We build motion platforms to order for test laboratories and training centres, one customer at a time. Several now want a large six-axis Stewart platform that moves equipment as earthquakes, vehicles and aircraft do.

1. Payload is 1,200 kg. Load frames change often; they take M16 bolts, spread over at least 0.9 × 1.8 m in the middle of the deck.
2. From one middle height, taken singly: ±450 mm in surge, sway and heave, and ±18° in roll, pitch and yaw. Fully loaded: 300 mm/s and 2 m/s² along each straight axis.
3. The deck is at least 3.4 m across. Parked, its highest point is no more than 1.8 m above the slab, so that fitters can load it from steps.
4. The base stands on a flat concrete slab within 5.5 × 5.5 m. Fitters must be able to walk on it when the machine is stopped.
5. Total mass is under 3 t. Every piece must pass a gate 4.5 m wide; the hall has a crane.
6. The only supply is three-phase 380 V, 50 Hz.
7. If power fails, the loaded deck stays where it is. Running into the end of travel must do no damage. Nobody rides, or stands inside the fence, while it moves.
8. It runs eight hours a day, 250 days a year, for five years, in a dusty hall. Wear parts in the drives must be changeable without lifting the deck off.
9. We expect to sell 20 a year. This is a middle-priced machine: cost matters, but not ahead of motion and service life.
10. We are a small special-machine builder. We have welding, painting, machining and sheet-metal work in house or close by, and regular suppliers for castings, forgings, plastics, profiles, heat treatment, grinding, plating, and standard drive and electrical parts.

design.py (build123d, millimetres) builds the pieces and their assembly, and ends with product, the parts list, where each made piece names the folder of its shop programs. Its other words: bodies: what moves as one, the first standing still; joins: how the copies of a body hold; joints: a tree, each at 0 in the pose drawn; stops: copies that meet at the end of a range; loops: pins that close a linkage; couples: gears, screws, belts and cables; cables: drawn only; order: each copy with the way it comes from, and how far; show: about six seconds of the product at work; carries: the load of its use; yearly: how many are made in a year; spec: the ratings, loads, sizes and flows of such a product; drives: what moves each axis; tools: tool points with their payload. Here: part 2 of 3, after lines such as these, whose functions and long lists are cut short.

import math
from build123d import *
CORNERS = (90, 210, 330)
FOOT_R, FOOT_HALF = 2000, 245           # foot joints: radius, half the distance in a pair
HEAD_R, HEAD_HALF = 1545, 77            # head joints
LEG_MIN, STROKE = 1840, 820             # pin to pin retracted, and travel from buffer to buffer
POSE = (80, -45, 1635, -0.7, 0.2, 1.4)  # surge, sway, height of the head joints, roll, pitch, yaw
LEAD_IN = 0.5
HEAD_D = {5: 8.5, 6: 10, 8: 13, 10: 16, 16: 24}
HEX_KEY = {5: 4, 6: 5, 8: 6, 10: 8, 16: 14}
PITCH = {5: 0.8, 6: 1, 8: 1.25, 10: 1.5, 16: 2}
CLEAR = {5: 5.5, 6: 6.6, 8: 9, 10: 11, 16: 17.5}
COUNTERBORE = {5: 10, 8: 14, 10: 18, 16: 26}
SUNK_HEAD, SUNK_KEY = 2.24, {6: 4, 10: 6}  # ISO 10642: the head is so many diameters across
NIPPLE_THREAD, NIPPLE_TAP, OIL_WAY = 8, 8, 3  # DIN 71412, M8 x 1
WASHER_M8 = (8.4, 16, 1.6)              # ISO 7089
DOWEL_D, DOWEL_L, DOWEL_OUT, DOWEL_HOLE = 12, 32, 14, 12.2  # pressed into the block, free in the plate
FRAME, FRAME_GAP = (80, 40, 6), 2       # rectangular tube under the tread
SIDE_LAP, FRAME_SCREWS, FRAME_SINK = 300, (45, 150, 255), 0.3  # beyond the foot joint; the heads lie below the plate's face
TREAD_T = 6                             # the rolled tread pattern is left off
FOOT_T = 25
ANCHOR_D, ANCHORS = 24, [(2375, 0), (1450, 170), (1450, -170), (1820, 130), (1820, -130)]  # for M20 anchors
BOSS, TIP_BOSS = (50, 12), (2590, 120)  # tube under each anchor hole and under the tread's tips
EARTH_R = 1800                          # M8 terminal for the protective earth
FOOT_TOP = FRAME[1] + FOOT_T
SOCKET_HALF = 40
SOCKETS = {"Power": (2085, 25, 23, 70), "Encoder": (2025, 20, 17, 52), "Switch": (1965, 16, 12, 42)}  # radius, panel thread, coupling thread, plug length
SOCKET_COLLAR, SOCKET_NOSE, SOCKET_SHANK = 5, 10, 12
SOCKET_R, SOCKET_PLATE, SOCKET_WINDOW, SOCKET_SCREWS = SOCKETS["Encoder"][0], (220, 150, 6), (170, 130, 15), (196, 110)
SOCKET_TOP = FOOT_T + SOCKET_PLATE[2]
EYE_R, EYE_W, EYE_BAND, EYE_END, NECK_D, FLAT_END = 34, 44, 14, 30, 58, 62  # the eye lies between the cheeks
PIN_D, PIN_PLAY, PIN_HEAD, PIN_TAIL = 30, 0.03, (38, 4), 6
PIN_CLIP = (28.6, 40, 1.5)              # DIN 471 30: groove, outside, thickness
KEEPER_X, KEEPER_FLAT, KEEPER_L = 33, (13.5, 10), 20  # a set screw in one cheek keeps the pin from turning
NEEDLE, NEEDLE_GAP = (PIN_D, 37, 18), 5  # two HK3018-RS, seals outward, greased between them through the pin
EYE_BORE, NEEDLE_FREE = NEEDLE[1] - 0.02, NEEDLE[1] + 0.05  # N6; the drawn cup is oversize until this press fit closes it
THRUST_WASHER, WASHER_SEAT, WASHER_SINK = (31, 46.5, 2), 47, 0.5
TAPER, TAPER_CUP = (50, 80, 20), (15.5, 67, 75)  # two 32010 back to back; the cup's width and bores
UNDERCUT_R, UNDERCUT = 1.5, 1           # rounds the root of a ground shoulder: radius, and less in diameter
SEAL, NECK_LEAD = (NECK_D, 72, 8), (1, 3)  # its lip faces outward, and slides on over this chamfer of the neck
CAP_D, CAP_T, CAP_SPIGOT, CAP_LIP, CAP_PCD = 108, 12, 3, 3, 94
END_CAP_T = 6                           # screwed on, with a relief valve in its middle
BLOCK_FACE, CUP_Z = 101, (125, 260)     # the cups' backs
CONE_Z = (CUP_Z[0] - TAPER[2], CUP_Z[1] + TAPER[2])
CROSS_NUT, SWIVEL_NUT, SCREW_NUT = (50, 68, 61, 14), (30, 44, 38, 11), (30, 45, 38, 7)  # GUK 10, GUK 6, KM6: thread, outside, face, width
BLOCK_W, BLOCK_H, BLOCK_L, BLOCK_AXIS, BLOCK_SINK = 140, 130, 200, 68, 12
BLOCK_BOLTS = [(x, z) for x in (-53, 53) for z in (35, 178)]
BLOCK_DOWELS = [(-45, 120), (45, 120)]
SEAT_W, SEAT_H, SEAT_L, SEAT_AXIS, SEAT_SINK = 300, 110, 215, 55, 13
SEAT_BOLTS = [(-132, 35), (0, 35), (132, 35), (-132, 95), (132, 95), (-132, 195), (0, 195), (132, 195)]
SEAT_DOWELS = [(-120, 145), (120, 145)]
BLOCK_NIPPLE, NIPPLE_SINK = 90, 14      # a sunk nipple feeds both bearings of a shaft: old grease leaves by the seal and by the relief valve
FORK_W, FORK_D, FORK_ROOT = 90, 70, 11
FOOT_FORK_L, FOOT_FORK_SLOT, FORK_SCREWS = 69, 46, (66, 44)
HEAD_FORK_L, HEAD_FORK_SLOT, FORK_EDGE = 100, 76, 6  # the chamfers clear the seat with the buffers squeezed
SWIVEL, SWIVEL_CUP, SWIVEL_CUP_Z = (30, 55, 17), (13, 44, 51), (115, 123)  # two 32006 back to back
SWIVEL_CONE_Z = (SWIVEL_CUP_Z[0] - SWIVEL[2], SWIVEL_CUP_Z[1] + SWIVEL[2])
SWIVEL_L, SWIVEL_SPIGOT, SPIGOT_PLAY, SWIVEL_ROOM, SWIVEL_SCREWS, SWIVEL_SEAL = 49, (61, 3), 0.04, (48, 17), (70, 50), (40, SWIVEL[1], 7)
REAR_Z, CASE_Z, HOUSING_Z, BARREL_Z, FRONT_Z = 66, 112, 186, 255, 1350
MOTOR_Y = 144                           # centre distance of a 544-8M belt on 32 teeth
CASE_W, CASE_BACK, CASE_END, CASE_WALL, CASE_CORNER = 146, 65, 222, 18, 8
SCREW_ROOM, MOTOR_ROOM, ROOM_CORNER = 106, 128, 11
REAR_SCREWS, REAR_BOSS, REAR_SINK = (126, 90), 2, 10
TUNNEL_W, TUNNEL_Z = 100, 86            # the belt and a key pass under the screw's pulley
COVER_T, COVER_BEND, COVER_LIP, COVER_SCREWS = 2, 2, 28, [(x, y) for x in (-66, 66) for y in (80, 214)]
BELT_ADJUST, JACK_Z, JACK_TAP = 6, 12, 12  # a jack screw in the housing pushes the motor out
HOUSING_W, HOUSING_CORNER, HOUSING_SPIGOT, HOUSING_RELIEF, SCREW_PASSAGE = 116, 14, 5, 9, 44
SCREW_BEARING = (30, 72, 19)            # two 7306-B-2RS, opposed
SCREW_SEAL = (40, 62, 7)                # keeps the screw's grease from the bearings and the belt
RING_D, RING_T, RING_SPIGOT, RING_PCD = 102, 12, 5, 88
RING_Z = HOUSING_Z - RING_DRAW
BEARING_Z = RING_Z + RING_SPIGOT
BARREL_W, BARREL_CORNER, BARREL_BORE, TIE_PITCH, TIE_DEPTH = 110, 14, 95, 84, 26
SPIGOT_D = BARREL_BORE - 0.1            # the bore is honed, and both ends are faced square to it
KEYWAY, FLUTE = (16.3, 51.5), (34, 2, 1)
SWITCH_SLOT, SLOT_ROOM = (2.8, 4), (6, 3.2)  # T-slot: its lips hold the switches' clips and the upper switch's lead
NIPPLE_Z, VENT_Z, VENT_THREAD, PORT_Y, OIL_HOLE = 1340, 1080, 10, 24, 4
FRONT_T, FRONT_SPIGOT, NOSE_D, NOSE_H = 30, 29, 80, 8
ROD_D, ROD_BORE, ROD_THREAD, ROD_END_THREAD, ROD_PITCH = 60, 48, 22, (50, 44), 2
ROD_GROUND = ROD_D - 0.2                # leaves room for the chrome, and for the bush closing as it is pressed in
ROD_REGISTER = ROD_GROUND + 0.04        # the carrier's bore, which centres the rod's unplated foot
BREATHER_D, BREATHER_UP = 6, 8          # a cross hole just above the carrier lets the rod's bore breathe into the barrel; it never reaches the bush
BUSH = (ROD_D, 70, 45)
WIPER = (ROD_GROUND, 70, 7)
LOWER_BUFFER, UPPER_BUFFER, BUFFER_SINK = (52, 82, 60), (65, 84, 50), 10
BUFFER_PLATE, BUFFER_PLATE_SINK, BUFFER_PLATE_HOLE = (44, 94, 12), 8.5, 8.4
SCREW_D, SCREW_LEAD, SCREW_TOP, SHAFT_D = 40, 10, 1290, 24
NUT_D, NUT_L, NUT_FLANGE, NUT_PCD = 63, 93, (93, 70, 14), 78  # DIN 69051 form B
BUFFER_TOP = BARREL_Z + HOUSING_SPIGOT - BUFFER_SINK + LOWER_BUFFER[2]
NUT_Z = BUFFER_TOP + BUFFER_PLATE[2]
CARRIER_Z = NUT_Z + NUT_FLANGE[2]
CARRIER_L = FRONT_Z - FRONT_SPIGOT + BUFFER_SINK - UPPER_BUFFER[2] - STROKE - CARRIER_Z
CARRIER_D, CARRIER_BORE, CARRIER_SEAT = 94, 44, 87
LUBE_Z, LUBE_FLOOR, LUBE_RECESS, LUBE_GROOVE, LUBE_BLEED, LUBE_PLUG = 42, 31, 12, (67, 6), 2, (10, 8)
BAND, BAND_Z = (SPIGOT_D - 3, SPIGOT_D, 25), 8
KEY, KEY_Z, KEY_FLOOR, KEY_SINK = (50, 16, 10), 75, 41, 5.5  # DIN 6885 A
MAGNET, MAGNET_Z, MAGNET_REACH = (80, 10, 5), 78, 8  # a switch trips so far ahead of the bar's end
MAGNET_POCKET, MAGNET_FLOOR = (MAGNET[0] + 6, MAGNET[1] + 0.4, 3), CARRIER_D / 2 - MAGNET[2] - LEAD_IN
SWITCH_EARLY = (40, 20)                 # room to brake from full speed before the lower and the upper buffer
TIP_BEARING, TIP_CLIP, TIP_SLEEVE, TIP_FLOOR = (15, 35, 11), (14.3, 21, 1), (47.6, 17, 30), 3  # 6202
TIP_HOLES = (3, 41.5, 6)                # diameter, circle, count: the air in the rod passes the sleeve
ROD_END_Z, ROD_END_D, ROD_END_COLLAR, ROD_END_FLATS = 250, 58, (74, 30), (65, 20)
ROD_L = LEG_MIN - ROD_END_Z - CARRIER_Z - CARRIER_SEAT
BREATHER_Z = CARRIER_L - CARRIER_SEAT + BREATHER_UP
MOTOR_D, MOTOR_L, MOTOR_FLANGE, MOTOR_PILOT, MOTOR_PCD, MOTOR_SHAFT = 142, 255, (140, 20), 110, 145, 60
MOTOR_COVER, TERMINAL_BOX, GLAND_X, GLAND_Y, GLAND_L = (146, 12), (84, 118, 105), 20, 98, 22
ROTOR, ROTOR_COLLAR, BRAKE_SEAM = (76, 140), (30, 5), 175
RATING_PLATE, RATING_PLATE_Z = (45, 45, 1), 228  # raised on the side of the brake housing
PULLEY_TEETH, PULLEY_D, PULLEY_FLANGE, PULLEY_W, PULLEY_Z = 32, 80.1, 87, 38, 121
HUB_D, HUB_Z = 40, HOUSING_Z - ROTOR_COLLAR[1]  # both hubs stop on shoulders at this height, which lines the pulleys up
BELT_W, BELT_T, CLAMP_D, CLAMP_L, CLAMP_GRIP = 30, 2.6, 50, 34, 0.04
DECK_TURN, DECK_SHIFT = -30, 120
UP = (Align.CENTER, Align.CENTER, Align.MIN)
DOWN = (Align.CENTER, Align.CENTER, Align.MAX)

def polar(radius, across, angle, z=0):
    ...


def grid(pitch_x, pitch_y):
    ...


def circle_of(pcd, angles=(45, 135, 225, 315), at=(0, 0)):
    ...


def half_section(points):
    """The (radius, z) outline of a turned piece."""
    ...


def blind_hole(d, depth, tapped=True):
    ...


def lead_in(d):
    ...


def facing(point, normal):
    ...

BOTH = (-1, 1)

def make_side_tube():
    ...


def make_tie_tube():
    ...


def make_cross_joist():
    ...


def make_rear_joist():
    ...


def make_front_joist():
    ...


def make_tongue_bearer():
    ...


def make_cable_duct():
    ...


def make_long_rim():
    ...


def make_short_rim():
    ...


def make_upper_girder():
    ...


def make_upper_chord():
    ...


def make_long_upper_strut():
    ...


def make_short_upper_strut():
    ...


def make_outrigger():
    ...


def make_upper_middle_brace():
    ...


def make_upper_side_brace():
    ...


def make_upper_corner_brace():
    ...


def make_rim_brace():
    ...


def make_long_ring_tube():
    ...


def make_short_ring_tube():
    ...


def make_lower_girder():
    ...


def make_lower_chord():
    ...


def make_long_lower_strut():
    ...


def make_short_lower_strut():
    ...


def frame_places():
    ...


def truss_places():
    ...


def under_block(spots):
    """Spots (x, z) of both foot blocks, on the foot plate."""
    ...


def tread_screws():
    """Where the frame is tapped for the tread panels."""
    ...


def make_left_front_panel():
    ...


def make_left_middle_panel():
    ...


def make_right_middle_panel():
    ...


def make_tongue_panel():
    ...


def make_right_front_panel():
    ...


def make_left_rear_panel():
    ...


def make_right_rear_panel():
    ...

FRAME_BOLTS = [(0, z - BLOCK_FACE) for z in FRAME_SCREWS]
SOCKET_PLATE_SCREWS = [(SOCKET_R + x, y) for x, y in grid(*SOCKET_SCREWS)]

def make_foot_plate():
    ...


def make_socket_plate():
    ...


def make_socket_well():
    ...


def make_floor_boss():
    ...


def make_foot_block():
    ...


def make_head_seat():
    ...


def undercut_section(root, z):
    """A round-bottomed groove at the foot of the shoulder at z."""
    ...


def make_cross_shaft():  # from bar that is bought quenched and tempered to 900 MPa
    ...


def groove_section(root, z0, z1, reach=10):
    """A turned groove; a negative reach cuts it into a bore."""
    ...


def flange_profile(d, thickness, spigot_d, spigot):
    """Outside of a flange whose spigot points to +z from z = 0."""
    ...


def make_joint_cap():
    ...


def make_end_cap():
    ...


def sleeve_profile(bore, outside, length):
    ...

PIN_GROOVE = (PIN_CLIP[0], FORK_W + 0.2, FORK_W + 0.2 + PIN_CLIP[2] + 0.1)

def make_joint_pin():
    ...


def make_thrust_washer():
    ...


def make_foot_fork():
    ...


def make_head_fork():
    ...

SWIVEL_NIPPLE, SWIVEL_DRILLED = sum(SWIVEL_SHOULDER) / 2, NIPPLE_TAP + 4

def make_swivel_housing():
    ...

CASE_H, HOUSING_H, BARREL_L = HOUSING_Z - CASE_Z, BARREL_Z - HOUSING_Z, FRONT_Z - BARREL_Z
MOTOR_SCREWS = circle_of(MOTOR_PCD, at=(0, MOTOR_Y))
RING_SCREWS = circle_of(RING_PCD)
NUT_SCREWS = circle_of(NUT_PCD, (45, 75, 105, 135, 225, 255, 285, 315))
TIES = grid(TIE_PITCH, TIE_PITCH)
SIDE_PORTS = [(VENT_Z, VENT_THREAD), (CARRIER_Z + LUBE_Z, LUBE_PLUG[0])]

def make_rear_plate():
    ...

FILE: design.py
def make_drive_case():
    with BuildPart() as case:
        with BuildSketch():
            with Locations((0, (CASE_END - CASE_BACK) / 2)):
                RectangleRounded(CASE_W, CASE_END + CASE_BACK, CASE_CORNER)
        extrude(amount=CASE_H)
        with BuildSketch():  # belt room
            with Locations((0, MOTOR_Y / 2)):
                RectangleRounded(SCREW_ROOM, MOTOR_Y + SCREW_ROOM, ROOM_CORNER)
            with Locations((0, MOTOR_Y)):
                RectangleRounded(MOTOR_ROOM, MOTOR_ROOM, ROOM_CORNER)
        extrude(amount=CASE_H - CASE_WALL, mode=Mode.SUBTRACT)
        with BuildSketch():  # the motor slides in its slots to tension the belt
            Circle(RING_D / 2)
            with Locations((0, MOTOR_Y)):
                SlotCenterToCenter(BELT_ADJUST, MOTOR_PILOT + 0.2, rotation=90)
            with Locations(*MOTOR_SCREWS):
                SlotCenterToCenter(BELT_ADJUST, CLEAR[8], rotation=90)
            with Locations(*TIES):
                Circle(CLEAR[10] / 2)
        extrude(amount=CASE_H, mode=Mode.SUBTRACT)
        with Locations((0, 0, CASE_H)):
            add(lead_in(RING_D), mode=Mode.SUBTRACT)
        for d, depth, spots in ((10, 23, grid(*REAR_SCREWS)), (5, 12, COVER_SCREWS)):
            with Locations(*[facing((x, y, 0), (0, 0, -1)) for x, y in spots]):
                add(blind_hole(d, depth), mode=Mode.SUBTRACT)
    return case.part


COVER_Y = CASE_BACK + LEAD_IN           # its lip shuts the rear plate's tunnel
COVER_FLAT = COVER_Y + COVER_T + COVER_BEND


def cover_blank(start):
    with BuildSketch(mode=Mode.PRIVATE) as blank:
        with Locations((0, (CASE_END + start) / 2)):
            Rectangle(CASE_W, CASE_END - start)
        fillet(blank.vertices().group_by(Axis.Y)[-1], CASE_CORNER)
        with Locations(*COVER_SCREWS):
            Circle(CLEAR[5] / 2, mode=Mode.SUBTRACT)
    return blank.sketch


def make_belt_cover():
    with BuildPart() as cover:
        extrude(cover_blank(COVER_FLAT), COVER_T)
        with BuildSketch(Plane.YZ):
            with Locations((COVER_FLAT, -COVER_BEND)):
                Circle(COVER_BEND + COVER_T)
                Circle(COVER_BEND, mode=Mode.SUBTRACT)
                Rectangle(COVER_LIP, COVER_LIP, align=(Align.MAX, Align.MIN), mode=Mode.INTERSECT)
            with Locations((COVER_Y, -COVER_BEND)):
                Rectangle(COVER_T, COVER_LIP - COVER_BEND - COVER_T, align=(Align.MIN, Align.MAX))
        extrude(amount=CASE_W / 2, both=True)
    return cover.part


HOUSING_SEAT = BEARING_Z - HOUSING_Z + 2 * SCREW_BEARING[2]


def make_bearing_housing():
    top = HOUSING_H + HOUSING_SPIGOT
    with BuildPart() as housing:
        with BuildSketch():
            RectangleRounded(HOUSING_W, HOUSING_W, HOUSING_CORNER)
        extrude(amount=HOUSING_H)
        Cylinder(SPIGOT_D / 2, top, align=UP)
        chamfer(housing.faces().sort_by(Axis.Z)[-1].edges(), LEAD_IN)
        Hole(SCREW_PASSAGE / 2)
        Cylinder(SCREW_SEAL[1] / 2, HOUSING_SEAT + HOUSING_RELIEF, align=UP, mode=Mode.SUBTRACT)  # seal's seat
        with Locations((0, 0, HOUSING_SEAT)):
            add(lead_in(SCREW_SEAL[1]), mode=Mode.SUBTRACT)
        Cylinder(SCREW_BEARING[1] / 2, HOUSING_SEAT, align=UP, mode=Mode.SUBTRACT)  # H7 seat
        add(lead_in(SCREW_BEARING[1]), mode=Mode.SUBTRACT)
        with Locations((0, 0, top)):
            Cylinder(LOWER_BUFFER[1] / 2, BUFFER_SINK, align=DOWN, mode=Mode.SUBTRACT)
        with Locations(*TIES):
            Hole(CLEAR[10] / 2)
        with Locations(*[facing((x, y, 0), (0, 0, -1)) for x, y in RING_SCREWS]):
            add(blind_hole(8, 20), mode=Mode.SUBTRACT)
        with Locations(facing((0, HOUSING_W / 2, JACK_Z), (0, 1, 0))):
            add(blind_hole(6, JACK_TAP), mode=Mode.SUBTRACT)
    return housing.part


RING_OUTSIDE = flange_profile(RING_D - 0.1, RING_T, SCREW_BEARING[1] - 0.06, RING_SPIGOT)
RING_INSIDE = [(SCREW_SEAL[1] / 2 + LEAD_IN, RING_SPIGOT), (SCREW_SEAL[1] / 2, RING_SPIGOT - LEAD_IN), (SCREW_SEAL[1] / 2, -RING_T)]


def make_bearing_ring():  # clamps the thrust bearings and pilots the case
    with BuildPart() as ring:
        revolve(half_section(RING_OUTSIDE + RING_INSIDE), Axis.Z)
        with Locations(*RING_SCREWS):
            Hole(CLEAR[8] / 2)
    return ring.part


def barrel_section(bore=BARREL_BORE):
    with BuildSketch(mode=Mode.PRIVATE) as section:
        RectangleRounded(BARREL_W, BARREL_W, BARREL_CORNER)
        Circle(bore / 2, mode=Mode.SUBTRACT)
        Rectangle(2 * KEYWAY[1], KEYWAY[0], mode=Mode.SUBTRACT)
        with Locations(*TIES):
            Circle((10 - PITCH[10]) / 2, mode=Mode.SUBTRACT)
        with Locations((0, -BARREL_W / 2)):
            Rectangle(SWITCH_SLOT[0], 2 * SWITCH_SLOT[1], mode=Mode.SUBTRACT)
        with Locations((0, SWITCH_SLOT[1] - (BARREL_W + SLOT_ROOM[1]) / 2)):
            Rectangle(*SLOT_ROOM, mode=Mode.SUBTRACT)
        with PolarLocations(BARREL_W / 2, 4):
            with Locations((0, FLUTE[0]), (0, -FLUTE[0])):
                Rectangle(2 * FLUTE[2], FLUTE[1], mode=Mode.SUBTRACT)
    return section.sketch


def make_barrel():
    with BuildPart() as barrel:
        extrude(barrel_section(), BARREL_L)
        with Locations(*[facing((x, y, z), (0, 0, s)) for x, y in TIES for z, s in ((0, -1), (BARREL_L, 1))]):
            Cylinder(10 / 2, TIE_DEPTH, align=DOWN, mode=Mode.SUBTRACT)
        with Locations(facing((0, BARREL_W / 2, NIPPLE_Z - BARREL_Z), (0, 1, 0))):
            Cylinder(NIPPLE_THREAD / 2, PORT_Y, align=DOWN, mode=Mode.SUBTRACT)
        for z, d in SIDE_PORTS:
            with Locations(facing((BARREL_W / 2, PORT_Y, z - BARREL_Z), (1, 0, 0))):
                Cylinder(d / 2, PORT_Y, align=DOWN, mode=Mode.SUBTRACT)
    return barrel.part


def make_front_cap():
    top = FRONT_T + NOSE_H
    with BuildPart() as cap:
        with BuildSketch():
            RectangleRounded(BARREL_W, BARREL_W, BARREL_CORNER)
        extrude(amount=FRONT_T)
        Cylinder(NOSE_D / 2, top, align=UP)
        Cylinder(SPIGOT_D / 2, FRONT_SPIGOT, align=DOWN)
        chamfer(cap.faces().sort_by(Axis.Z)[0].edges() + cap.faces().sort_by(Axis.Z)[-1].edges(), LEAD_IN)
        Hole(ROD_D / 2 + 1)
        with Locations((0, 0, -FRONT_SPIGOT)):  # seats of buffer and bush
            Cylinder(UPPER_BUFFER[1] / 2, BUFFER_SINK, align=UP, mode=Mode.SUBTRACT)
            Cylinder(BUSH[1] / 2, BUFFER_SINK + BUSH[2], align=UP, mode=Mode.SUBTRACT)
            with Locations((0, 0, BUFFER_SINK)):
                add(lead_in(BUSH[1]), mode=Mode.SUBTRACT)
        with Locations((0, 0, top)):
            Cylinder(WIPER[1] / 2, WIPER[2], align=DOWN, mode=Mode.SUBTRACT)
            add(lead_in(WIPER[1]), mode=Mode.SUBTRACT)
        with Locations(*TIES):
            Hole(CLEAR[10] / 2)
        with Locations(facing((0, 0, NIPPLE_Z - FRONT_Z), (0, 1, 0))):
            Cylinder(OIL_HOLE / 2, BARREL_W, align=UP, mode=Mode.SUBTRACT)
    return cap.part


BUSH_Z = FRONT_Z - FRONT_SPIGOT + BUFFER_SINK
BUSH_SIZE = (BUSH[0], BUSH[1] + 0.09, BUSH[2])
GREASE_Z = (NIPPLE_Z - BUSH_Z - 3, NIPPLE_Z - BUSH_Z + 3)  # grooves outside and inside, so that the bush may sit any way round
GREASE_ROOTS = (BUSH[1] - 2, ROD_D + 2)


def make_rod_bush():
    with BuildPart() as bush:
        revolve(half_section(sleeve_profile(*BUSH_SIZE)), Axis.Z)
        revolve(groove_section(GREASE_ROOTS[0], *GREASE_Z), Axis.Z, mode=Mode.SUBTRACT)
        revolve(groove_section(GREASE_ROOTS[1], *GREASE_Z, reach=-3), Axis.Z, mode=Mode.SUBTRACT)
        with Locations(facing((0, 0, NIPPLE_Z - BUSH_Z), (0, 1, 0))):
            Cylinder(OIL_HOLE / 2, BUSH[1], align=UP, mode=Mode.SUBTRACT)
    return bush.part


NUT_ROOM_L = NUT_L - NUT_FLANGE[2] + 2
BAND_GROOVE = (BAND[0], BAND_Z - 0.1, BAND_Z + BAND[2] + 0.1)
CARRIER_RELIEF = (ROD_D + 0.6, CARRIER_SEAT, CARRIER_SEAT + 4)
CARRIER_ENTRY = (CARRIER_RELIEF[0], CARRIER_SEAT + ROD_THREAD - 2, CARRIER_SEAT + ROD_THREAD + 3)  # thread below this groove, register above
CARRIER_GROOVE = (LUBE_GROOVE[0], LUBE_Z - LUBE_GROOVE[1] / 2, LUBE_Z + LUBE_GROOVE[1] / 2)
MAGNET_PLANE = Plane((0, -MAGNET_FLOOR, MAGNET_Z), (0, 0, 1), (0, -1, 0))
LUBE_PLACE = facing((LUBE_FLOOR, PORT_Y, LUBE_Z), (1, 0, 0))


def make_buffer_plate():  # gives the lower buffer a flat face over the nut's screws
    with BuildPart() as plate:
        add(make_ring(*BUFFER_PLATE))
        with Locations(*[facing((x, y, 0), (0, 0, -1)) for x, y in NUT_SCREWS]):
            CounterBoreHole(BUFFER_PLATE_HOLE / 2, COUNTERBORE[8] / 2, BUFFER_PLATE_SINK)
    return plate.part


def make_nut_carrier():
    r, c, register, thread = CARRIER_D / 2, 1, ROD_REGISTER / 2, ROD_D / 2
    with BuildPart() as carrier:
        revolve(half_section([(r - c, 0), (r, c), (r, CARRIER_L - c), (r - c, CARRIER_L), (register + LEAD_IN, CARRIER_L), (register, CARRIER_L - LEAD_IN), (register, CARRIER_ENTRY[1]), (thread, CARRIER_ENTRY[1]),
                              (thread, CARRIER_SEAT), (CARRIER_BORE / 2, CARRIER_SEAT), (CARRIER_BORE / 2, NUT_ROOM_L), (NUT_D / 2, NUT_ROOM_L), (NUT_D / 2, LEAD_IN), (NUT_D / 2 + LEAD_IN, 0)]), Axis.Z)
        revolve(groove_section(*BAND_GROOVE), Axis.Z, mode=Mode.SUBTRACT)
        for groove in (CARRIER_RELIEF, CARRIER_ENTRY, CARRIER_GROOVE):
            revolve(groove_section(*groove, reach=-3), Axis.Z, mode=Mode.SUBTRACT)
        with Locations(LUBE_PLACE):
            Cylinder(LUBE_RECESS / 2, r, align=UP, mode=Mode.SUBTRACT)
            add(blind_hole(6, 7), mode=Mode.SUBTRACT)
        with Locations(facing((0, 0, LUBE_Z), (1, 0, 0))):
            Hole(LUBE_BLEED / 2)
        with Locations(*[facing((x, y, 0), (0, 0, -1)) for x, y in NUT_SCREWS]):
            add(blind_hole(8, 18), mode=Mode.SUBTRACT)
        with BuildSketch(*[Plane((s * KEY_FLOOR, 0, KEY_Z), (0, 0, 1), (s, 0, 0)) for s in BOTH]):
            SlotOverall(*KEY[:2])
        extrude(amount=KEY[2], mode=Mode.SUBTRACT)
        with Locations(facing((0, 0, KEY_Z), (1, 0, 0))):
            Hole(5 / 2)
        with BuildSketch(MAGNET_PLANE):
            RectangleRounded(*MAGNET_POCKET)
        extrude(amount=r, mode=Mode.SUBTRACT)
    return carrier.part


def make_guide_key():
    with BuildPart() as key:
        with BuildSketch():
            SlotOverall(KEY[0] - 0.2, KEY[1] - 0.04)
        extrude(amount=KEY[2])
        with Locations((0, 0, KEY[2])):
            CounterBoreHole(CLEAR[5] / 2, COUNTERBORE[5] / 2, KEY_SINK)
    return key.part


def make_rod():  # M60 x 2 outside at the foot, M50 x 2 inside at the head, both set with thread lock; both end faces bear, and are ground square to the shank
    with BuildPart() as rod:
        Cylinder(ROD_GROUND / 2, ROD_L, align=UP)
        chamfer(rod.edges().filter_by(GeomType.CIRCLE), 1)
        Hole(ROD_BORE / 2)
        with Locations((0, 0, ROD_L)):
            Hole(ROD_END_THREAD[0] / 2, ROD_END_THREAD[1])
        with Locations(facing((0, 0, BREATHER_Z), (1, 0, 0))):
            Hole(BREATHER_D / 2)
    return rod.part


TIP_BEAD = TIP_BEARING[1] - 0.6         # the bearing snaps in behind it
TIP_SEAT = (TIP_BEARING[1], TIP_FLOOR, TIP_FLOOR + TIP_BEARING[2] + 0.1)
TIP_INSIDE = [(TIP_BEAD / 2 + 1, TIP_SLEEVE[1]), (TIP_BEAD / 2, TIP_SLEEVE[1] - 1), (TIP_BEAD / 2, TIP_FLOOR), (TIP_SLEEVE[2] / 2, TIP_FLOOR), (TIP_SLEEVE[2] / 2, 0)]


def make_tip_sleeve():  # steadies the screw's tip in the rod
    with BuildPart() as sleeve:
        revolve(half_section(sleeve_profile(TIP_SLEEVE[2], *TIP_SLEEVE[:2])[:4] + TIP_INSIDE), Axis.Z)
        revolve(groove_section(*TIP_SEAT, reach=-1), Axis.Z, mode=Mode.SUBTRACT)
        with PolarLocations(TIP_HOLES[1] / 2, TIP_HOLES[2]):
            Hole(TIP_HOLES[0] / 2)
    return sleeve.part


NECK_L = ROD_END_Z - HEAD_FORK_L - SWIVEL_L - 2
SWIVEL_NUT_Z, SPINDLE_Z = (ROD_END_Z - z for z in SWIVEL_CONE_Z)
SPINDLE_END, STUD_L = SWIVEL_NUT_Z + SWIVEL_NUT[3] + 2, ROD_END_THREAD[1] - 6
SPINDLE_RELIEF = (SWIVEL[0] - 2.3, SWIVEL_NUT_Z - 3.5, SWIVEL_NUT_Z - 0.5)
SPINDLE_D, SPINDLE_SLIDING, SPINDLE_STEP = SWIVEL[0] + 0.015, SWIVEL[0] - 0.005, SPINDLE_Z + SWIVEL[2] + 1  # ground: m5, and h5 where the nut sets the cone
STUD_RELIEF = (ROD_END_THREAD[0] - 3, -5, 0)
ROD_END_NECK = [(ROD_END_COLLAR[0] / 2, ROD_END_COLLAR[1] - 1), (ROD_END_COLLAR[0] / 2 - 1, ROD_END_COLLAR[1]), (ROD_END_D / 2 + 2, ROD_END_COLLAR[1]), (ROD_END_D / 2, ROD_END_COLLAR[1] + 2),
                (ROD_END_D / 2, NECK_L - 1), (ROD_END_D / 2 - 1, NECK_L), (SWIVEL_SEAL[0] / 2, NECK_L), (SWIVEL_SEAL[0] / 2, SPINDLE_Z - 1), (SWIVEL_SEAL[0] / 2 - 1, SPINDLE_Z)]
ROD_END_STUD = [(ROD_END_THREAD[0] / 2 - 1.5, -STUD_L), (ROD_END_THREAD[0] / 2, 1.5 - STUD_L), (ROD_END_THREAD[0] / 2, 0), (ROD_END_COLLAR[0] / 2 - 1, 0), (ROD_END_COLLAR[0] / 2, 1)]


def make_rod_end():  # from bar that is bought quenched and tempered to 900 MPa
    seat, sliding, thread, root = SPINDLE_D / 2, SPINDLE_SLIDING / 2, SWIVEL[0] / 2, (SWIVEL[0] - UNDERCUT) / 2 + UNDERCUT_R
    with BuildPart() as end:
        revolve(half_section([(0, -STUD_L), *ROD_END_STUD, *ROD_END_NECK, (root, SPINDLE_Z), (seat, SPINDLE_Z + 1), (seat, SPINDLE_STEP), (sliding, SPINDLE_STEP + 1), (sliding, SPINDLE_RELIEF[1]),
                              (thread, SPINDLE_RELIEF[2]), (thread, SPINDLE_END - 1.2), (thread - 1.2, SPINDLE_END), (0, SPINDLE_END)]), Axis.Z)
        revolve(undercut_section(SWIVEL[0] - UNDERCUT, SPINDLE_Z), Axis.Z, mode=Mode.SUBTRACT)
        revolve(groove_section(*STUD_RELIEF), Axis.Z, mode=Mode.SUBTRACT)
        revolve(groove_section(*SPINDLE_RELIEF), Axis.Z, mode=Mode.SUBTRACT)
        with Locations(*[Plane((s * ROD_END_FLATS[0] / 2, 0, ROD_END_COLLAR[1] / 2), (0, 0, 1), (s, 0, 0)).location for s in BOTH]):  # spanner flats
            Box(ROD_END_FLATS[1], ROD_END_COLLAR[0], ROD_END_D / 2, align=UP, mode=Mode.SUBTRACT)
    return end.part


# ================================================================ bought parts
# Balls, rollers, the ball screw's groove, the belt's teeth and the motor's windings are not drawn
def make_screw(d, length):
    with BuildPart() as screw:
        revolve(half_section([(0, -length), (d / 2 - 0.5, -length), (d / 2, 0.5 - length), (d / 2, 0), (HEAD_D[d] / 2, 0), (HEAD_D[d] / 2, 0.9 * d), (HEAD_D[d] / 2 - 0.1 * d, d), (0, d)]), Axis.Z)
        with BuildSketch(Plane.XY.offset(d)):
            RegularPolygon(HEX_KEY[d] / 2, 6, major_radius=False)
        extrude(amount=-0.55 * d, mode=Mode.SUBTRACT)
    return screw.part


def make_sunk_screw(d, length):
    head = SUNK_HEAD * d / 2
    with BuildPart() as screw:
        revolve(half_section([(0, -length), (d / 2, -length), (d / 2, d / 2 - head), (head, 0), (0, 0)]), Axis.Z)
        with BuildSketch():
            RegularPolygon(SUNK_KEY[d] / 2, 6, major_radius=False)
        extrude(amount=-0.4 * d, mode=Mode.SUBTRACT)
    return screw.part


def make_set_screw(d, length, key):
    """Also the barrel's screw plug."""
    with BuildPart() as screw:
        Cylinder(d / 2, length, align=DOWN)
        chamfer(screw.faces().sort_by(Axis.Z)[0].edges(), 0.6)
        with BuildSketch():
            RegularPolygon(key / 2, 6, major_radius=False)
        extrude(amount=-key, mode=Mode.SUBTRACT)
    return screw.part


JACK_SCREW, JACK_NUT = (6, 20, 10, 4), 3  # ISO 4017 M6 x 20: thread, length, flats, head; ISO 4035


def make_jack_screw():
    with BuildPart() as screw:
        with BuildSketch():
            RegularPolygon(JACK_SCREW[2] / 2, 6, major_radius=False)
        extrude(amount=JACK_SCREW[3])
        Cylinder(JACK_SCREW[0] / 2, JACK_SCREW[1], align=DOWN)
    return screw.part


def make_jack_nut():
    with BuildPart() as nut:
        with BuildSketch():
            RegularPolygon(JACK_SCREW[2] / 2, 6, major_radius=False)
        extrude(amount=JACK_NUT)
        Hole(JACK_SCREW[0] / 2)
    return nut.part


def make_ring(bore, outside, width):
    """Washers, buffers and small bearings."""
    with BuildPart() as ring:
        Cylinder(outside / 2, width, align=UP)
        Hole(bore / 2)
    return ring.part


def make_lip_seal(bore, outside, width):
    """Shaft seal and rod wiper: the lip's edge lies on the shaft."""
    lip, case, depth = bore / 2, outside / 2, (outside - bore) / 2
    with BuildPart() as seal:
        revolve(half_section([(lip + 0.25 * depth, 0), (case, 0), (case, width), (case - 0.25 * depth, width), (case - 0.25 * depth, 2), (lip + 0.45 * depth, 2),
                              (lip + 0.45 * depth, width - 1), (lip + 0.2 * depth, width - 1), (lip, width - 2.5)]), Axis.Z)
    return seal.part


def make_split_ring(bore, outside, width):
    """Circlips and the guide band."""
    with BuildPart() as ring:
        Cylinder(outside / 2, width, align=UP)
        Hole(bore / 2)
        Box(2, outside, 2 * width, align=(Align.CENTER, Align.MIN, Align.CENTER), mode=Mode.SUBTRACT)
    return ring.part


def make_dowel():
    with BuildPart() as dowel:
        Cylinder(DOWEL_D / 2, DOWEL_L, align=UP)
        chamfer(dowel.edges().filter_by(GeomType.CIRCLE), 1)
    return dowel.part


def make_magnet():
    with BuildPart() as magnet:
        Box(*MAGNET, align=UP)
    return magnet.part


def race(size, gap):
    bore, outside, width = size
    r = (bore + outside) / 4 + gap
    return [(r - 1, width), (r - 1, 0.8 * width), (r + 1, 0.8 * width + gap), (r + 1, 0.2 * width - gap), (r - 1, 0.2 * width), (r - 1, 0)]


def make_inner_ring(size):
    with BuildPart() as ring:
        revolve(half_section([(size[0] / 2, 0), (size[0] / 2, size[2]), *race(size, -0.05)]), Axis.Z)
    return ring.part


def make_outer_ring(size):
    with BuildPart() as ring:
        revolve(half_section([(size[1] / 2, 0), (size[1] / 2, size[2]), *race(size, 0.05)]), Axis.Z)
    return ring.part


def make_cone(size, cup):
    """With its rollers; the small end at z = 0, flush with the cup's back."""
    bore, width, small, large = size[0] / 2, size[2], cup[1] / 2 - 0.05, cup[2] / 2 - 0.05
    with BuildPart() as cone:
        revolve(half_section([(bore, 0), (small, 0), (large, cup[0]), (small - 1, width), (bore + 1.2, width), (bore, width - 1.2)]), Axis.Z)
    return cone.part


def make_cup(size, cup):
    with BuildPart() as ring:
        revolve(half_section([(cup[1] / 2, 0), (size[1] / 2, 0), (size[1] / 2, cup[0]), (cup[2] / 2, cup[0])]), Axis.Z)
    return ring.part


def make_locknut(d, outside, face, width):
    with BuildPart() as nut:
        revolve(half_section([(d / 2, 0), (face / 2, 0), (outside / 2, 2), (outside / 2, width), (d / 2, width)]), Axis.Z)
        with PolarLocations(outside / 2, 4):
            Box(4, 5, 2 * width, mode=Mode.SUBTRACT)
    return nut.part


TIP_Z = SCREW_TOP + 8
TIP_GROOVE = (TIP_CLIP[0], TIP_Z + TIP_BEARING[2], TIP_Z + TIP_BEARING[2] + TIP_CLIP[2] + 0.1)
SCREW_THREAD_Z, SCREW_COLLAR_Z = (HUB_Z, BEARING_Z + 2), BEARING_Z + 2 * SCREW_BEARING[2]


def make_ball_screw():  # bought with its ends machined and its bearing seat ground k5, with a plain ground collar for the seal
    steps = [(SHAFT_D, PULLEY_Z), (SCREW_BEARING[0], SCREW_THREAD_Z[0]), (SCREW_BEARING[0] + 0.01, SCREW_THREAD_Z[1]), (SCREW_D, SCREW_COLLAR_Z), (TIP_BEARING[0] + 5, SCREW_TOP), (TIP_BEARING[0], TIP_Z), (0, TIP_GROOVE[2] + 3)]
    with BuildPart() as screw:
        revolve(half_section([(0, PULLEY_Z), *[(d / 2, z) for (d, z0), (_, z1) in zip(steps, steps[1:]) for z in (z0, z1)], (0, steps[-1][1])]), Axis.Z)
        chamfer(screw.edges().filter_by(GeomType.CIRCLE).group_by(SortBy.RADIUS)[-1], 1)
        revolve(groove_section(*TIP_GROOVE), Axis.Z, mode=Mode.SUBTRACT)
    return screw.part


def make_ball_nut():
    with BuildPart() as nut:
        with BuildSketch():
            Circle(NUT_FLANGE[0] / 2)
            Rectangle(NUT_FLANGE[1], NUT_FLANGE[0] + 1, mode=Mode.INTERSECT)
        extrude(amount=NUT_FLANGE[2])
        Cylinder(NUT_D / 2 - 0.02, NUT_L, align=UP)
        Hole(SCREW_D / 2 + 0.05)
        with Locations(*NUT_SCREWS):
            Hole(CLEAR[8] / 2)
        with Locations(facing((0, 0, NUT_FLANGE[2] + LUBE_Z), (1, 0, 0))):  # grease hole
            Cylinder(OIL_HOLE / 2, NUT_D, align=UP, mode=Mode.SUBTRACT)
    return nut.part


def make_pulley():
    flange = (PULLEY_W - BELT_W) / 2 - 1
    with BuildPart() as pulley:
        with BuildSketch():
            Circle(PULLEY_D / 2)
            with PolarLocations(PULLEY_D / 2 - 1, PULLEY_TEETH):
                Circle(2.5, mode=Mode.SUBTRACT)
        extrude(amount=PULLEY_W)
        with Locations((0, 0, 0), (0, 0, PULLEY_W - flange)):
            Cylinder(PULLEY_FLANGE / 2, flange, align=UP)
        Cylinder(HUB_D / 2, HUB_Z - PULLEY_Z, align=UP)
        Cylinder(CLAMP_D / 2, CLAMP_L, align=UP, mode=Mode.SUBTRACT)
        Hole(SHAFT_D / 2 + 0.1)
    return pulley.part


def make_clamping_set():
    """Lies inside the pulley, so that the belt comes out between shaft and rear plate. Drawn tightened."""
    with BuildPart() as clamp:
        with Locations((0, 0, 6)):
            Cylinder((CLAMP_D + CLAMP_GRIP) / 2, CLAMP_L - 6, align=UP)
        with PolarLocations(19, 6):
            Cylinder(HEAD_D[6] / 2, 6, align=UP)
        Hole((SHAFT_D - CLAMP_GRIP) / 2)
    return clamp.part


def make_belt():
    with BuildPart() as belt:
        with BuildSketch():
            with Locations((0, MOTOR_Y / 2)):
                SlotCenterToCenter(MOTOR_Y, PULLEY_D + 2 * BELT_T, rotation=90)
                SlotCenterToCenter(MOTOR_Y, PULLEY_D, rotation=90, mode=Mode.SUBTRACT)
        extrude(amount=BELT_W)
    return belt.part


GLAND_Z = MOTOR_L - 4 - TERMINAL_BOX[2] - GLAND_L


def rotor_profile(gap):
    r, collar, core = SHAFT_D / 2 + gap, ROTOR_COLLAR[0] / 2 + gap, ROTOR[0] / 2 + 10 * gap
    return [(collar, -ROTOR_COLLAR[1]), (collar, 40 - gap), (core, 40 - gap), (core, 40 + ROTOR[1] + gap), (r, 40 + ROTOR[1] + gap), (r, MOTOR_L - 20 + gap), (0, MOTOR_L - 20 + gap)]


def make_servo_motor():
    r = MOTOR_D / 2
    with BuildPart() as motor:
        with BuildSketch():
            RectangleRounded(MOTOR_FLANGE[0], MOTOR_FLANGE[0], 12)
        extrude(amount=MOTOR_FLANGE[1])
        revolve(half_section([(0, -4), (MOTOR_PILOT / 2, -4), (MOTOR_PILOT / 2, 1), (r - 4, 1), (r - 4, 34), (r, 34), (r, MOTOR_L), (0, MOTOR_L)]), Axis.Z)
        revolve(groove_section(MOTOR_D - 2, BRAKE_SEAM, BRAKE_SEAM + 2), Axis.Z, mode=Mode.SUBTRACT)  # seam of the brake housing
        with BuildSketch(Plane.XY.offset(RATING_PLATE_Z)):
            Circle(r + RATING_PLATE[2])
            Rectangle(MOTOR_D, RATING_PLATE[0], align=(Align.MAX, Align.CENTER), mode=Mode.INTERSECT)
        extrude(amount=RATING_PLATE[1] / 2, both=True)
        with BuildSketch(Plane.XZ.offset(-TERMINAL_BOX[1])):
            with Locations((0, MOTOR_L - 4 - TERMINAL_BOX[2] / 2)):
                RectangleRounded(TERMINAL_BOX[0], TERMINAL_BOX[2], 8)
        extrude(amount=TERMINAL_BOX[1] - 45)
        chamfer(motor.faces().sort_by(Axis.Y)[-1].edges(), 4)
        with BuildSketch(Plane.XY.offset(GLAND_Z)):
            with Locations(*[(s * GLAND_X, GLAND_Y) for s in BOTH]):
                RegularPolygon(13, 6)
        extrude(amount=GLAND_L)
        revolve(half_section([(0, -ROTOR_COLLAR[1]), *rotor_profile(0.05)]), Axis.Z, mode=Mode.SUBTRACT)
        with Locations(*circle_of(MOTOR_PCD)):
            Cylinder(8 / 2, MOTOR_FLANGE[1], align=UP, mode=Mode.SUBTRACT)
    return motor.part


def make_motor_rotor():
    with BuildPart() as rotor:
        revolve(half_section([(0, -MOTOR_SHAFT), (SHAFT_D / 2, -MOTOR_SHAFT), (SHAFT_D / 2, -ROTOR_COLLAR[1]), *rotor_profile(0)]), Axis.Z)
    return rotor.part


def make_encoder_cover():
    with BuildPart() as cover:
        Cylinder(MOTOR_COVER[0] / 2, MOTOR_COVER[1], align=UP)
        fillet(cover.faces().sort_by(Axis.Z)[-1].edges(), 4)
    return cover.part


SWITCH = (14, 9, 36)


def make_limit_switch():
    with BuildPart() as switch:
        Box(*SWITCH, align=(Align.CENTER, Align.MAX, Align.CENTER))
        Box(*SWITCH_SLOT, SWITCH[2], align=(Align.CENTER, Align.MIN, Align.CENTER))
    return switch.part


def fitting_body(d):
    """Hexagon and threaded stub of a nipple, valve or vent."""
    with BuildPart(mode=Mode.PRIVATE) as body:
        with BuildSketch():
            RegularPolygon(d / 2 + 1, 6, major_radius=False)
        extrude(amount=4)
        Cylinder(d / 2, 6, align=DOWN)
    return body.part


def make_nipple():
    with BuildPart() as nipple:
        add(fitting_body(NIPPLE_THREAD))
        revolve(half_section([(0, 4), (2.2, 4), (2.2, 9), (3.25, 11), (3.25, 12), (2, 14), (0, 14)]), Axis.Z)
    return nipple.part


def make_relief_valve():
    """Its spring and poppet are not drawn."""
    with BuildPart() as valve:
        add(fitting_body(NIPPLE_THREAD))
        revolve(half_section([(0, 4), (3.5, 4), (3.5, 6), (2.5, 7), (0, 7)]), Axis.Z)
    return valve.part


def make_vent():
    with BuildPart() as vent:
        add(fitting_body(VENT_THREAD))
    return vent.part


def make_funnel_nipple():
    with BuildPart() as nipple:
        with BuildSketch():
            RegularPolygon(3.5, 6, major_radius=False)
        extrude(amount=3)
        Cylinder(3, 5, align=DOWN)
        revolve(half_section([(0, 1), (2.5, 3), (0, 3)]), Axis.Z, mode=Mode.SUBTRACT)
    return nipple.part

def make_socket(kind):
    """A feed-through: the leg's plug goes on from above, the cabinet's angled plug from below."""
    _, thread, coupling, _ = SOCKETS[kind]
    with BuildPart() as socket:
        with BuildSketch():
            RegularPolygon(thread / 2 + 2, 6, major_radius=False)
        extrude(amount=SOCKET_COLLAR)
        Cylinder(thread / 2, SOCKET_SHANK, align=DOWN)
        Cylinder(coupling / 2, SOCKET_SHANK + SOCKET_NOSE, align=DOWN)
        Cylinder(coupling / 2, SOCKET_COLLAR + SOCKET_NOSE, align=UP)
    return socket.part


def make_plug(kind):
    _, _, coupling, length = SOCKETS[kind]
    r = coupling / 2
    with BuildPart() as plug:
        revolve(half_section([(r, 0), (r + 2.5, 0), (r + 2.5, 18), (r + 1, 20), (r + 1, length - 12), (r - 2, length), (0, length), (0, SOCKET_NOSE), (r, SOCKET_NOSE)]), Axis.Z)
    return plug.part


# ================================================================ places of the links
def carried(x, y, z, roll, pitch, yaw):
    return Pos(x, y, z) * Rot(0, 0, yaw) * Rot(0, pitch, 0) * Rot(roll, 0, 0)


def point(place, x=0, y=0, z=0):
    return (place * Pos(x, y, z)).position


def way(place, x=0, y=0, z=0):
    return point(place, x, y, z) - place.position


LEGS = [(corner, side) for corner in CORNERS for side in BOTH]
FEET = [polar(FOOT_R, side * FOOT_HALF, corner, FOOT_TOP + BLOCK_AXIS) for corner, side in LEGS]


def head_joints(pose):
    return [point(carried(*pose), *polar(HEAD_R, -side * HEAD_HALF, corner + 60 * side)) for corner, side in LEGS]


def leg_travel(pose):
    """How far each rod is out in a pose of the deck."""
    return [(head - foot).length - LEG_MIN for foot, head in zip(FEET, head_joints(pose))]


PLATFORM = carried(*POSE)
DECK = PLATFORM * Rot(0, 0, DECK_TURN) * Pos(DECK_SHIFT, 0, 0)
HEADS, OUT = head_joints(POSE), leg_travel(POSE)
BLOCKS = [Plane(foot, polar(0, 1, corner - 30 * side), polar(1, 0, corner - 30 * side)).location for foot, (corner, side) in zip(FEET, LEGS)]
SEATS = [PLATFORM * Plane(polar(HEAD_R, 0, corner + 60), polar(0, 1, corner + 60), polar(-1, 0, corner + 60)).location for corner in CORNERS]
SEAT_OF = [(k // 2 - (side < 0)) % 3 for k, (_, side) in enumerate(LEGS)]
BORES = BLOCKS + [SEATS[seat] * Pos(-side * HEAD_HALF, 0, 0) for seat, (_, side) in zip(SEAT_OF, LEGS)]
ALONG = [(head - foot).normalized() for foot, head in zip(FEET, HEADS)]
PINS = [way(bore, z=1).cross(along).normalized() for bore, along in zip(BORES, ALONG * 2)]
CROSSES = [Plane(bore.position, pin, way(bore, z=1)).location for bore, pin in zip(BORES, PINS)]
BARRELS = [Plane(foot, pin, along).location for foot, pin, along in zip(FEET, PINS, ALONG)]
RODS = [barrel * Pos(0, 0, out) for barrel, out in zip(BARRELS, OUT)]
FORKS = [Plane(head, pin, -along).location for head, pin, along in zip(HEADS, PINS[6:], ALONG)]
# Each pin's head and nipple face the way that it can be drawn: up and away from the floor at the feet, down and away from the deck at the heads.
PIN_SIDES = [1 if (pin.Z > 0) == (k < 6) else -1 for k, pin in enumerate(PINS)]
PIN_PLACES = [fork * Plane((s * FORK_W / 2, 0, 0), (0, 1, 0), (-s, 0, 0)).location for fork, s in zip(BARRELS + FORKS, PIN_SIDES)]
SWIVELS = [fork * Pos(0, 0, HEAD_FORK_L) * Rot(0, 0, 90 - 90 * s) for fork, s in zip(FORKS, PIN_SIDES[6:])]
FOOT_PLATES = [Rot(0, 0, corner) * Pos(0, 0, FRAME[1]) for corner in CORNERS]
OVER = Rot(180, 0, 0)


def fitted(piece, frames, *spots):
    return [frame * spot * piece for frame in frames for spot in spots or [Location()]]


def at(z, spots=((0, 0),), turn=Location()):
    return [Pos(x, y, z) * turn for x, y in spots]


def bolted(height, spots, out=1):
    """Places on a block's top or, with out = -1, its mounting face."""
    return [facing((x, height, BLOCK_FACE + z), (0, out, 0)) for x, z in spots]


def back_to_back(backs):
    """Places of two tapered bearings whose cups' backs face each other."""
    return at(backs[0], turn=OVER) + at(backs[1])


def on_sockets(kind, z):
    return at(SOCKET_TOP + z, [(SOCKETS[kind][0], side * SOCKET_HALF) for side in BOTH])


FRAME_TUBES, TRUSS = frame_places(), truss_places()
SWITCH_Z = [CARRIER_Z + MAGNET_Z + out + s * (MAGNET[0] / 2 + MAGNET_REACH) for s, out in zip(BOTH, (SWITCH_EARLY[0], STROKE - SWITCH_EARLY[1]))]
KEY_PLACES = [Plane((s * KEY_FLOOR, 0, CARRIER_Z + KEY_Z), (0, 0, 1), (s, 0, 0)).location for s in BOTH]
MOTOR_AXIS = [(0, MOTOR_Y)]
BORE_ENDS = [bore * Pos(0, 0, BLOCK_FACE + length) for bore, length in zip(BORES, [BLOCK_L] * 6 + [SEAT_L] * 6)]
BORE_TOPS = [BLOCK_H - BLOCK_AXIS] * 6 + [SEAT_H - SEAT_AXIS] * 6

if __name__ == "__main__":
    assembly = Compound(children=[
        *fitted(make_side_tube(), FRAME_TUBES["Side tube"]),  # Side tube
        *fitted(make_tie_tube(), FRAME_TUBES["Tie tube"]),  # Tie tube
        *fitted(make_cross_joist(), FRAME_TUBES["Cross joist"]),  # Cross joist
        *fitted(make_rear_joist(), FRAME_TUBES["Rear joist"]),  # Rear joist
        *fitted(make_front_joist(), FRAME_TUBES["Front joist"]),  # Front joist
        *fitted(make_tongue_bearer(), FRAME_TUBES["Tongue bearer"]),  # Tongue bearer
        *fitted(make_foot_plate(), FOOT_PLATES),  # Foot plate
        *fitted(make_floor_boss(), FOOT_PLATES, *at(-FRAME[1], [*ANCHORS, *[(TIP_BOSS[0], s * TIP_BOSS[1]) for s in BOTH]])),  # Floor boss
        *fitted(make_socket_well(), FOOT_PLATES, *at(-FRAME[1], [(SOCKET_R, 0)])),  # Socket well
        *fitted(make_cable_duct(), FRAME_TUBES["Cable duct"]),  # Cable duct
        *fitted(make_sunk_screw(10, 35), FOOT_PLATES, *at(FOOT_T - FRAME_SINK, [(p.X, p.Y) for p in under_block(FRAME_BOLTS)])),  # Frame screw
        *fitted(make_socket_plate(), FOOT_PLATES, *at(FOOT_T)),  # Socket plate
        *fitted(make_screw(6, 16), FOOT_PLATES, *at(SOCKET_TOP, SOCKET_PLATE_SCREWS)),  # Socket plate screw
        *fitted(make_ring(*WASHER_M8), FOOT_PLATES, *at(FOOT_T, [(EARTH_R, 0)])),  # Earth washer
        *fitted(make_screw(8, 25), FOOT_PLATES, *at(FOOT_T + WASHER_M8[2], [(EARTH_R, 0)])),  # Earth screw
        Pos(0, 0, FRAME[1]) * make_left_front_panel(),  # Left front panel-1
        Pos(0, 0, FRAME[1]) * make_left_middle_panel(),  # Left middle panel-1
        Pos(0, 0, FRAME[1]) * make_right_middle_panel(),  # Right middle panel-1
        Pos(0, 0, FRAME[1]) * make_tongue_panel(),  # Tongue panel-1
        Pos(0, 0, FRAME[1]) * make_right_front_panel(),  # Right front panel-1
        Pos(0, 0, FRAME[1]) * make_left_rear_panel(),  # Left rear panel-1
        Pos(0, 0, FRAME[1]) * make_right_rear_panel(),  # Right rear panel-1
        *fitted(make_sunk_screw(6, 12), [Pos(p.X, p.Y, FRAME[1] + TREAD_T) for p in tread_screws()]),  # Tread screw
        *fitted(make_socket("Power"), FOOT_PLATES, *on_sockets("Power", 0)),  # Power socket
        *fitted(make_socket("Encoder"), FOOT_PLATES, *on_sockets("Encoder", 0)),  # Encoder socket
        *fitted(make_socket("Switch"), FOOT_PLATES, *on_sockets("Switch", 0)),  # Switch socket
        *fitted(make_plug("Power"), FOOT_PLATES, *on_sockets("Power", SOCKET_COLLAR)),  # Power plug
        *fitted(make_plug("Encoder"), FOOT_PLATES, *on_sockets("Encoder", SOCKET_COLLAR)),  # Encoder plug
        *fitted(make_plug("Switch"), FOOT_PLATES, *on_sockets("Switch", SOCKET_COLLAR)),  # Switch plug

        *fitted(make_foot_block(), BLOCKS, *at(BLOCK_FACE)),  # Foot block
        *fitted(make_dowel(), BLOCKS, *bolted(DOWEL_OUT - BLOCK_AXIS, BLOCK_DOWELS, -1)),  # Block dowel
        *fitted(make_screw(16, 140), BLOCKS, *bolted(BLOCK_H - BLOCK_AXIS - BLOCK_SINK, BLOCK_BOLTS)),  # Block screw
        *fitted(make_head_seat(), SEATS, *at(BLOCK_FACE)),  # Head seat
        *fitted(make_dowel(), SEATS, *bolted(DOWEL_OUT - SEAT_AXIS, SEAT_DOWELS, -1)),  # Seat dowel
        *fitted(make_screw(16, 120), SEATS, *bolted(SEAT_H - SEAT_AXIS - SEAT_SINK, SEAT_BOLTS)),  # Seat screw
        *fitted(make_joint_cap(), BORES, *at(BLOCK_FACE)),  # Joint cap
        *fitted(make_screw(6, 25), BORES, *at(BLOCK_FACE - CAP_T, circle_of(CAP_PCD), OVER)),  # Joint cap screw
        *fitted(make_lip_seal(*SEAL), BORES, *at(BLOCK_FACE - CAP_T + CAP_LIP + SEAL[2], turn=OVER)),  # Shaft seal
        *fitted(make_end_cap(), BORE_ENDS, OVER),  # End cap
        *fitted(make_screw(6, 16), BORE_ENDS, *at(END_CAP_T, circle_of(CAP_PCD))),  # End cap screw
        *fitted(make_relief_valve(), BORE_ENDS, *at(END_CAP_T)),  # Relief valve
        *fitted(make_nipple(), [bore * facing((0, top - NIPPLE_SINK, BLOCK_FACE + BLOCK_NIPPLE), (0, 1, 0)) for bore, top in zip(BORES, BORE_TOPS)]),  # Block nipple
        *fitted(make_cup(TAPER, TAPER_CUP), BORES, *back_to_back(CUP_Z)),  # Joint bearing outer ring
        *fitted(make_cone(TAPER, TAPER_CUP), CROSSES, *back_to_back(CUP_Z)),  # Joint bearing inner ring
        *fitted(make_cross_shaft(), CROSSES),  # Cross shaft
        *fitted(make_locknut(*CROSS_NUT), CROSSES, *at(CONE_Z[1])),  # Cross locknut
        *fitted(make_ring(PIN_D, NEEDLE_FREE, NEEDLE[2]), CROSSES, *[facing((s * NEEDLE_GAP / 2, 0, 0), (s, 0, 0)) for s in BOTH]),  # Needle bearing
        *fitted(make_thrust_washer(), CROSSES, *[facing((s * (EYE_W / 2 - WASHER_SINK), 0, 0), (s, 0, 0)) for s in BOTH]),  # Thrust washer
        *fitted(make_joint_pin(), PIN_PLACES),  # Joint pin
        *fitted(make_split_ring(*PIN_CLIP), PIN_PLACES, *at(PIN_GROOVE[1])),  # Pin circlip
        *fitted(make_nipple(), PIN_PLACES, *at(-PIN_HEAD[1], turn=OVER)),  # Pin nipple
        *fitted(make_set_screw(8, KEEPER_L, 4), BARRELS + FORKS, facing((KEEPER_X, KEEPER_FLAT[0] + KEEPER_L, 0), (0, 1, 0))),  # Pin set screw

        *fitted(make_foot_fork(), BARRELS),  # Foot fork
        *fitted(make_rear_plate(), BARRELS, *at(REAR_Z)),  # Rear plate
        *fitted(make_screw(10, 25), BARRELS, *at(TUNNEL_Z - REAR_SINK, grid(*FORK_SCREWS))),  # Fork screw, thread lock
        *fitted(make_screw(10, 65), BARRELS, *at(REAR_Z, grid(*REAR_SCREWS), OVER)),  # Rear screw
        *fitted(make_drive_case(), BARRELS, *at(CASE_Z)),  # Drive case
        *fitted(make_belt_cover(), BARRELS, *at(CASE_Z - COVER_T)),  # Belt cover
        *fitted(make_screw(5, 12), BARRELS, *at(CASE_Z - COVER_T, COVER_SCREWS, OVER)),  # Cover screw
        *fitted(make_bearing_housing(), BARRELS, *at(HOUSING_Z)),  # Bearing housing
        *fitted(make_screw(10, 110), BARRELS, *at(HOUSING_Z - CASE_WALL, TIES, OVER)),  # Tie screw
        *fitted(make_outer_ring(SCREW_BEARING), BARRELS, *at(BEARING_Z + SCREW_BEARING[2]), *at(BEARING_Z)),  # Screw bearing outer ring
        *fitted(make_inner_ring(SCREW_BEARING), BARRELS, *at(BEARING_Z + SCREW_BEARING[2]), *at(BEARING_Z)),  # Screw bearing inner ring
        *fitted(make_bearing_ring(), BARRELS, *at(RING_Z)),  # Bearing ring
        *fitted(make_screw(8, 30), BARRELS, *at(RING_Z - RING_T, RING_SCREWS, OVER)),  # Ring screw
        *fitted(make_locknut(*SCREW_NUT), BARRELS, *at(BEARING_Z, turn=OVER)),  # Screw locknut
        *fitted(make_lip_seal(*SCREW_SEAL), BARRELS, *at(SCREW_COLLAR_Z + HOUSING_RELIEF - SCREW_SEAL[2])),  # Screw seal
        *fitted(make_ball_screw(), BARRELS),  # Ball screw
        *fitted(make_ring(*TIP_BEARING), BARRELS, *at(TIP_Z)),  # Tip bearing
        *fitted(make_tip_sleeve(), BARRELS, *at(TIP_Z - TIP_FLOOR)),  # Tip sleeve
        *fitted(make_split_ring(*TIP_CLIP), BARRELS, *at(TIP_GROOVE[1])),  # Tip circlip
        *fitted(make_ring(*LOWER_BUFFER), BARRELS, *at(BUFFER_TOP - LOWER_BUFFER[2])),  # Lower buffer
        *fitted(make_barrel(), BARRELS, *at(BARREL_Z)),  # Barrel
        *fitted(make_front_cap(), BARRELS, *at(FRONT_Z)),  # Front cap
        *fitted(make_screw(10, 50), BARRELS, *at(FRONT_Z + FRONT_T, TIES)),  # Front screw
        *fitted(make_rod_bush(), BARRELS, *at(BUSH_Z)),  # Rod bush
        *fitted(make_ring(*UPPER_BUFFER), BARRELS, *at(BUSH_Z - UPPER_BUFFER[2])),  # Upper buffer
        *fitted(make_lip_seal(*WIPER), BARRELS, *at(FRONT_Z + FRONT_T + NOSE_H - WIPER[2])),  # Rod wiper
        *fitted(make_nipple(), BARRELS, facing((0, BARREL_W / 2, NIPPLE_Z), (0, 1, 0))),  # Grease nipple
        *fitted(make_vent(), BARRELS, facing((BARREL_W / 2, PORT_Y, VENT_Z), (1, 0, 0))),  # Vent
        *fitted(make_set_screw(*LUBE_PLUG, 5), BARRELS, facing((BARREL_W / 2, PORT_Y, CARRIER_Z + LUBE_Z), (1, 0, 0))),  # Port plug
        *fitted(make_limit_switch(), BARRELS, *[Pos(0, -BARREL_W / 2, z) for z in SWITCH_Z]),  # Limit switch
        *fitted(make_servo_motor(), BARRELS, *at(HOUSING_Z, MOTOR_AXIS)),  # Servo motor
        *fitted(make_motor_rotor(), BARRELS, *at(HOUSING_Z, MOTOR_AXIS)),  # Motor rotor
        *fitted(make_encoder_cover(), BARRELS, *at(HOUSING_Z + MOTOR_L, MOTOR_AXIS)),  # Encoder cover
        *fitted(make_ring(*WASHER_M8), BARRELS, *at(HOUSING_Z - CASE_WALL, MOTOR_SCREWS, OVER)),  # Motor washer
        *fitted(make_screw(8, 35), BARRELS, *at(HOUSING_Z - CASE_WALL - WASHER_M8[2], MOTOR_SCREWS, OVER)),  # Motor screw
        *fitted(make_jack_screw(), BARRELS, facing((0, MOTOR_Y - MOTOR_FLANGE[0] / 2 - JACK_SCREW[3], HOUSING_Z + JACK_Z), (0, 1, 0))),  # Jack screw
        *fitted(make_jack_nut(), BARRELS, facing((0, HOUSING_W / 2, HOUSING_Z + JACK_Z), (0, 1, 0))),  # Jack nut
        *fitted(make_pulley(), BARRELS, *at(PULLEY_Z), *at(PULLEY_Z, MOTOR_AXIS)),  # Pulley
        *fitted(make_clamping_set(), BARRELS, *at(PULLEY_Z), *at(PULLEY_Z, MOTOR_AXIS)),  # Clamping set
        *fitted(make_belt(), BARRELS, *at(PULLEY_Z + (PULLEY_W - BELT_W) / 2)),  # Belt

        *fitted(make_ball_nut(), RODS, *at(NUT_Z)),  # Ball nut
        *fitted(make_buffer_plate(), RODS, *at(BUFFER_TOP)),  # Buffer plate
        *fitted(make_screw(8, 30), RODS, *at(BUFFER_TOP + BUFFER_PLATE_SINK, NUT_SCREWS, OVER)),  # Nut screw
        *fitted(make_funnel_nipple(), RODS, Pos(0, 0, CARRIER_Z) * LUBE_PLACE),  # Nut nipple
        *fitted(make_nut_carrier(), RODS, *at(CARRIER_Z)),  # Nut carrier
        *fitted(make_split_ring(*BAND), RODS, *at(CARRIER_Z + BAND_Z)),  # Guide band
        *fitted(make_guide_key(), RODS, *KEY_PLACES),  # Guide key
        *fitted(make_screw(5, 12), RODS, *[place * Pos(0, 0, KEY[2] - KEY_SINK) for place in KEY_PLACES]),  # Key screw
        *fitted(make_magnet(), RODS, Pos(0, 0, CARRIER_Z) * MAGNET_PLANE.location),  # Magnet
        *fitted(make_rod(), RODS, *at(CARRIER_Z + CARRIER_SEAT)),  # Rod
        *fitted(make_rod_end(), RODS, *at(LEG_MIN - ROD_END_Z)),  # Rod end
        *fitted(make_cone(SWIVEL, SWIVEL_CUP), FORKS, *back_to_back(SWIVEL_CUP_Z)),  # Swivel bearing inner ring
        *fitted(make_locknut(*SWIVEL_NUT), FORKS, *at(SWIVEL_CONE_Z[0], turn=OVER)),  # Swivel locknut
        *fitted(make_cup(SWIVEL, SWIVEL_CUP), FORKS, *back_to_back(SWIVEL_CUP_Z)),  # Swivel bearing outer ring
        *fitted(make_head_fork(), FORKS),  # Head fork
        *fitted(make_swivel_housing(), SWIVELS),  # Swivel housing
        *fitted(make_lip_seal(*SWIVEL_SEAL), SWIVELS, *at(SWIVEL_L - SWIVEL_SEAL[2])),  # Swivel seal
        *fitted(make_nipple(), SWIVELS, facing((FORK_W / 2, 0, SWIVEL_NIPPLE), (1, 0, 0))),  # Swivel nipple
        *fitted(make_screw(6, 60), SWIVELS, *at(SWIVEL_L, grid(*SWIVEL_SCREWS))),  # Swivel screw

        *fitted(make_long_rim(), [DECK], *TRUSS["Long rim"]),  # Long rim
        *fitted(make_short_rim(), [DECK], *TRUSS["Short rim"]),  # Short rim
        *fitted(make_upper_girder(), [DECK], *TRUSS["Upper girder"]),  # Upper girder
        *fitted(make_upper_chord(), [DECK], *TRUSS["Upper chord"]),  # Upper chord
        *fitted(make_long_upper_strut(), [DECK], *TRUSS["Long upper strut"]),  # Long upper strut
        *fitted(make_short_upper_strut(), [DECK], *TRUSS["Short upper strut"]),  # Short upper strut
        *fitted(make_outrigger(), [DECK], *TRUSS["Outrigger"]),  # Outrigger
        *fitted(make_upper_middle_brace(), [DECK], *TRUSS["Upper middle brace"]),  # Upper middle brace
        *fitted(make_upper_side_brace(), [DECK], *TRUSS["Upper side brace"]),  # Upper side brace
        *fitted(make_upper_corner_brace(), [DECK], *TRUSS["Upper corner brace"]),  # Upper corner brace
        *fitted(make_rim_brace(), [DECK], *TRUSS["Rim brace"]),  # Rim brace
        *fitted(make_long_ring_tube(), [DECK], *TRUSS["Long ring tube"]),  # Long ring tube
        *fitted(make_short_ring_tube(), [DECK], *TRUSS["Short ring tube"]),  # Short ring tube
        *fitted(make_lower_girder(), [DECK], *TRUSS["Lower girder"]),  # Lower girder
        *fitted(make_lower_chord(), [DECK], *TRUSS["Lower chord"]),  # Lower chord
        *fitted(make_long_lower_strut(), [DECK], *TRUSS["Long lower strut"]),  # Long lower strut
        *fitted(make_short_lower_strut(), [DECK], *TRUSS["Short lower strut"]),  # Short lower strut
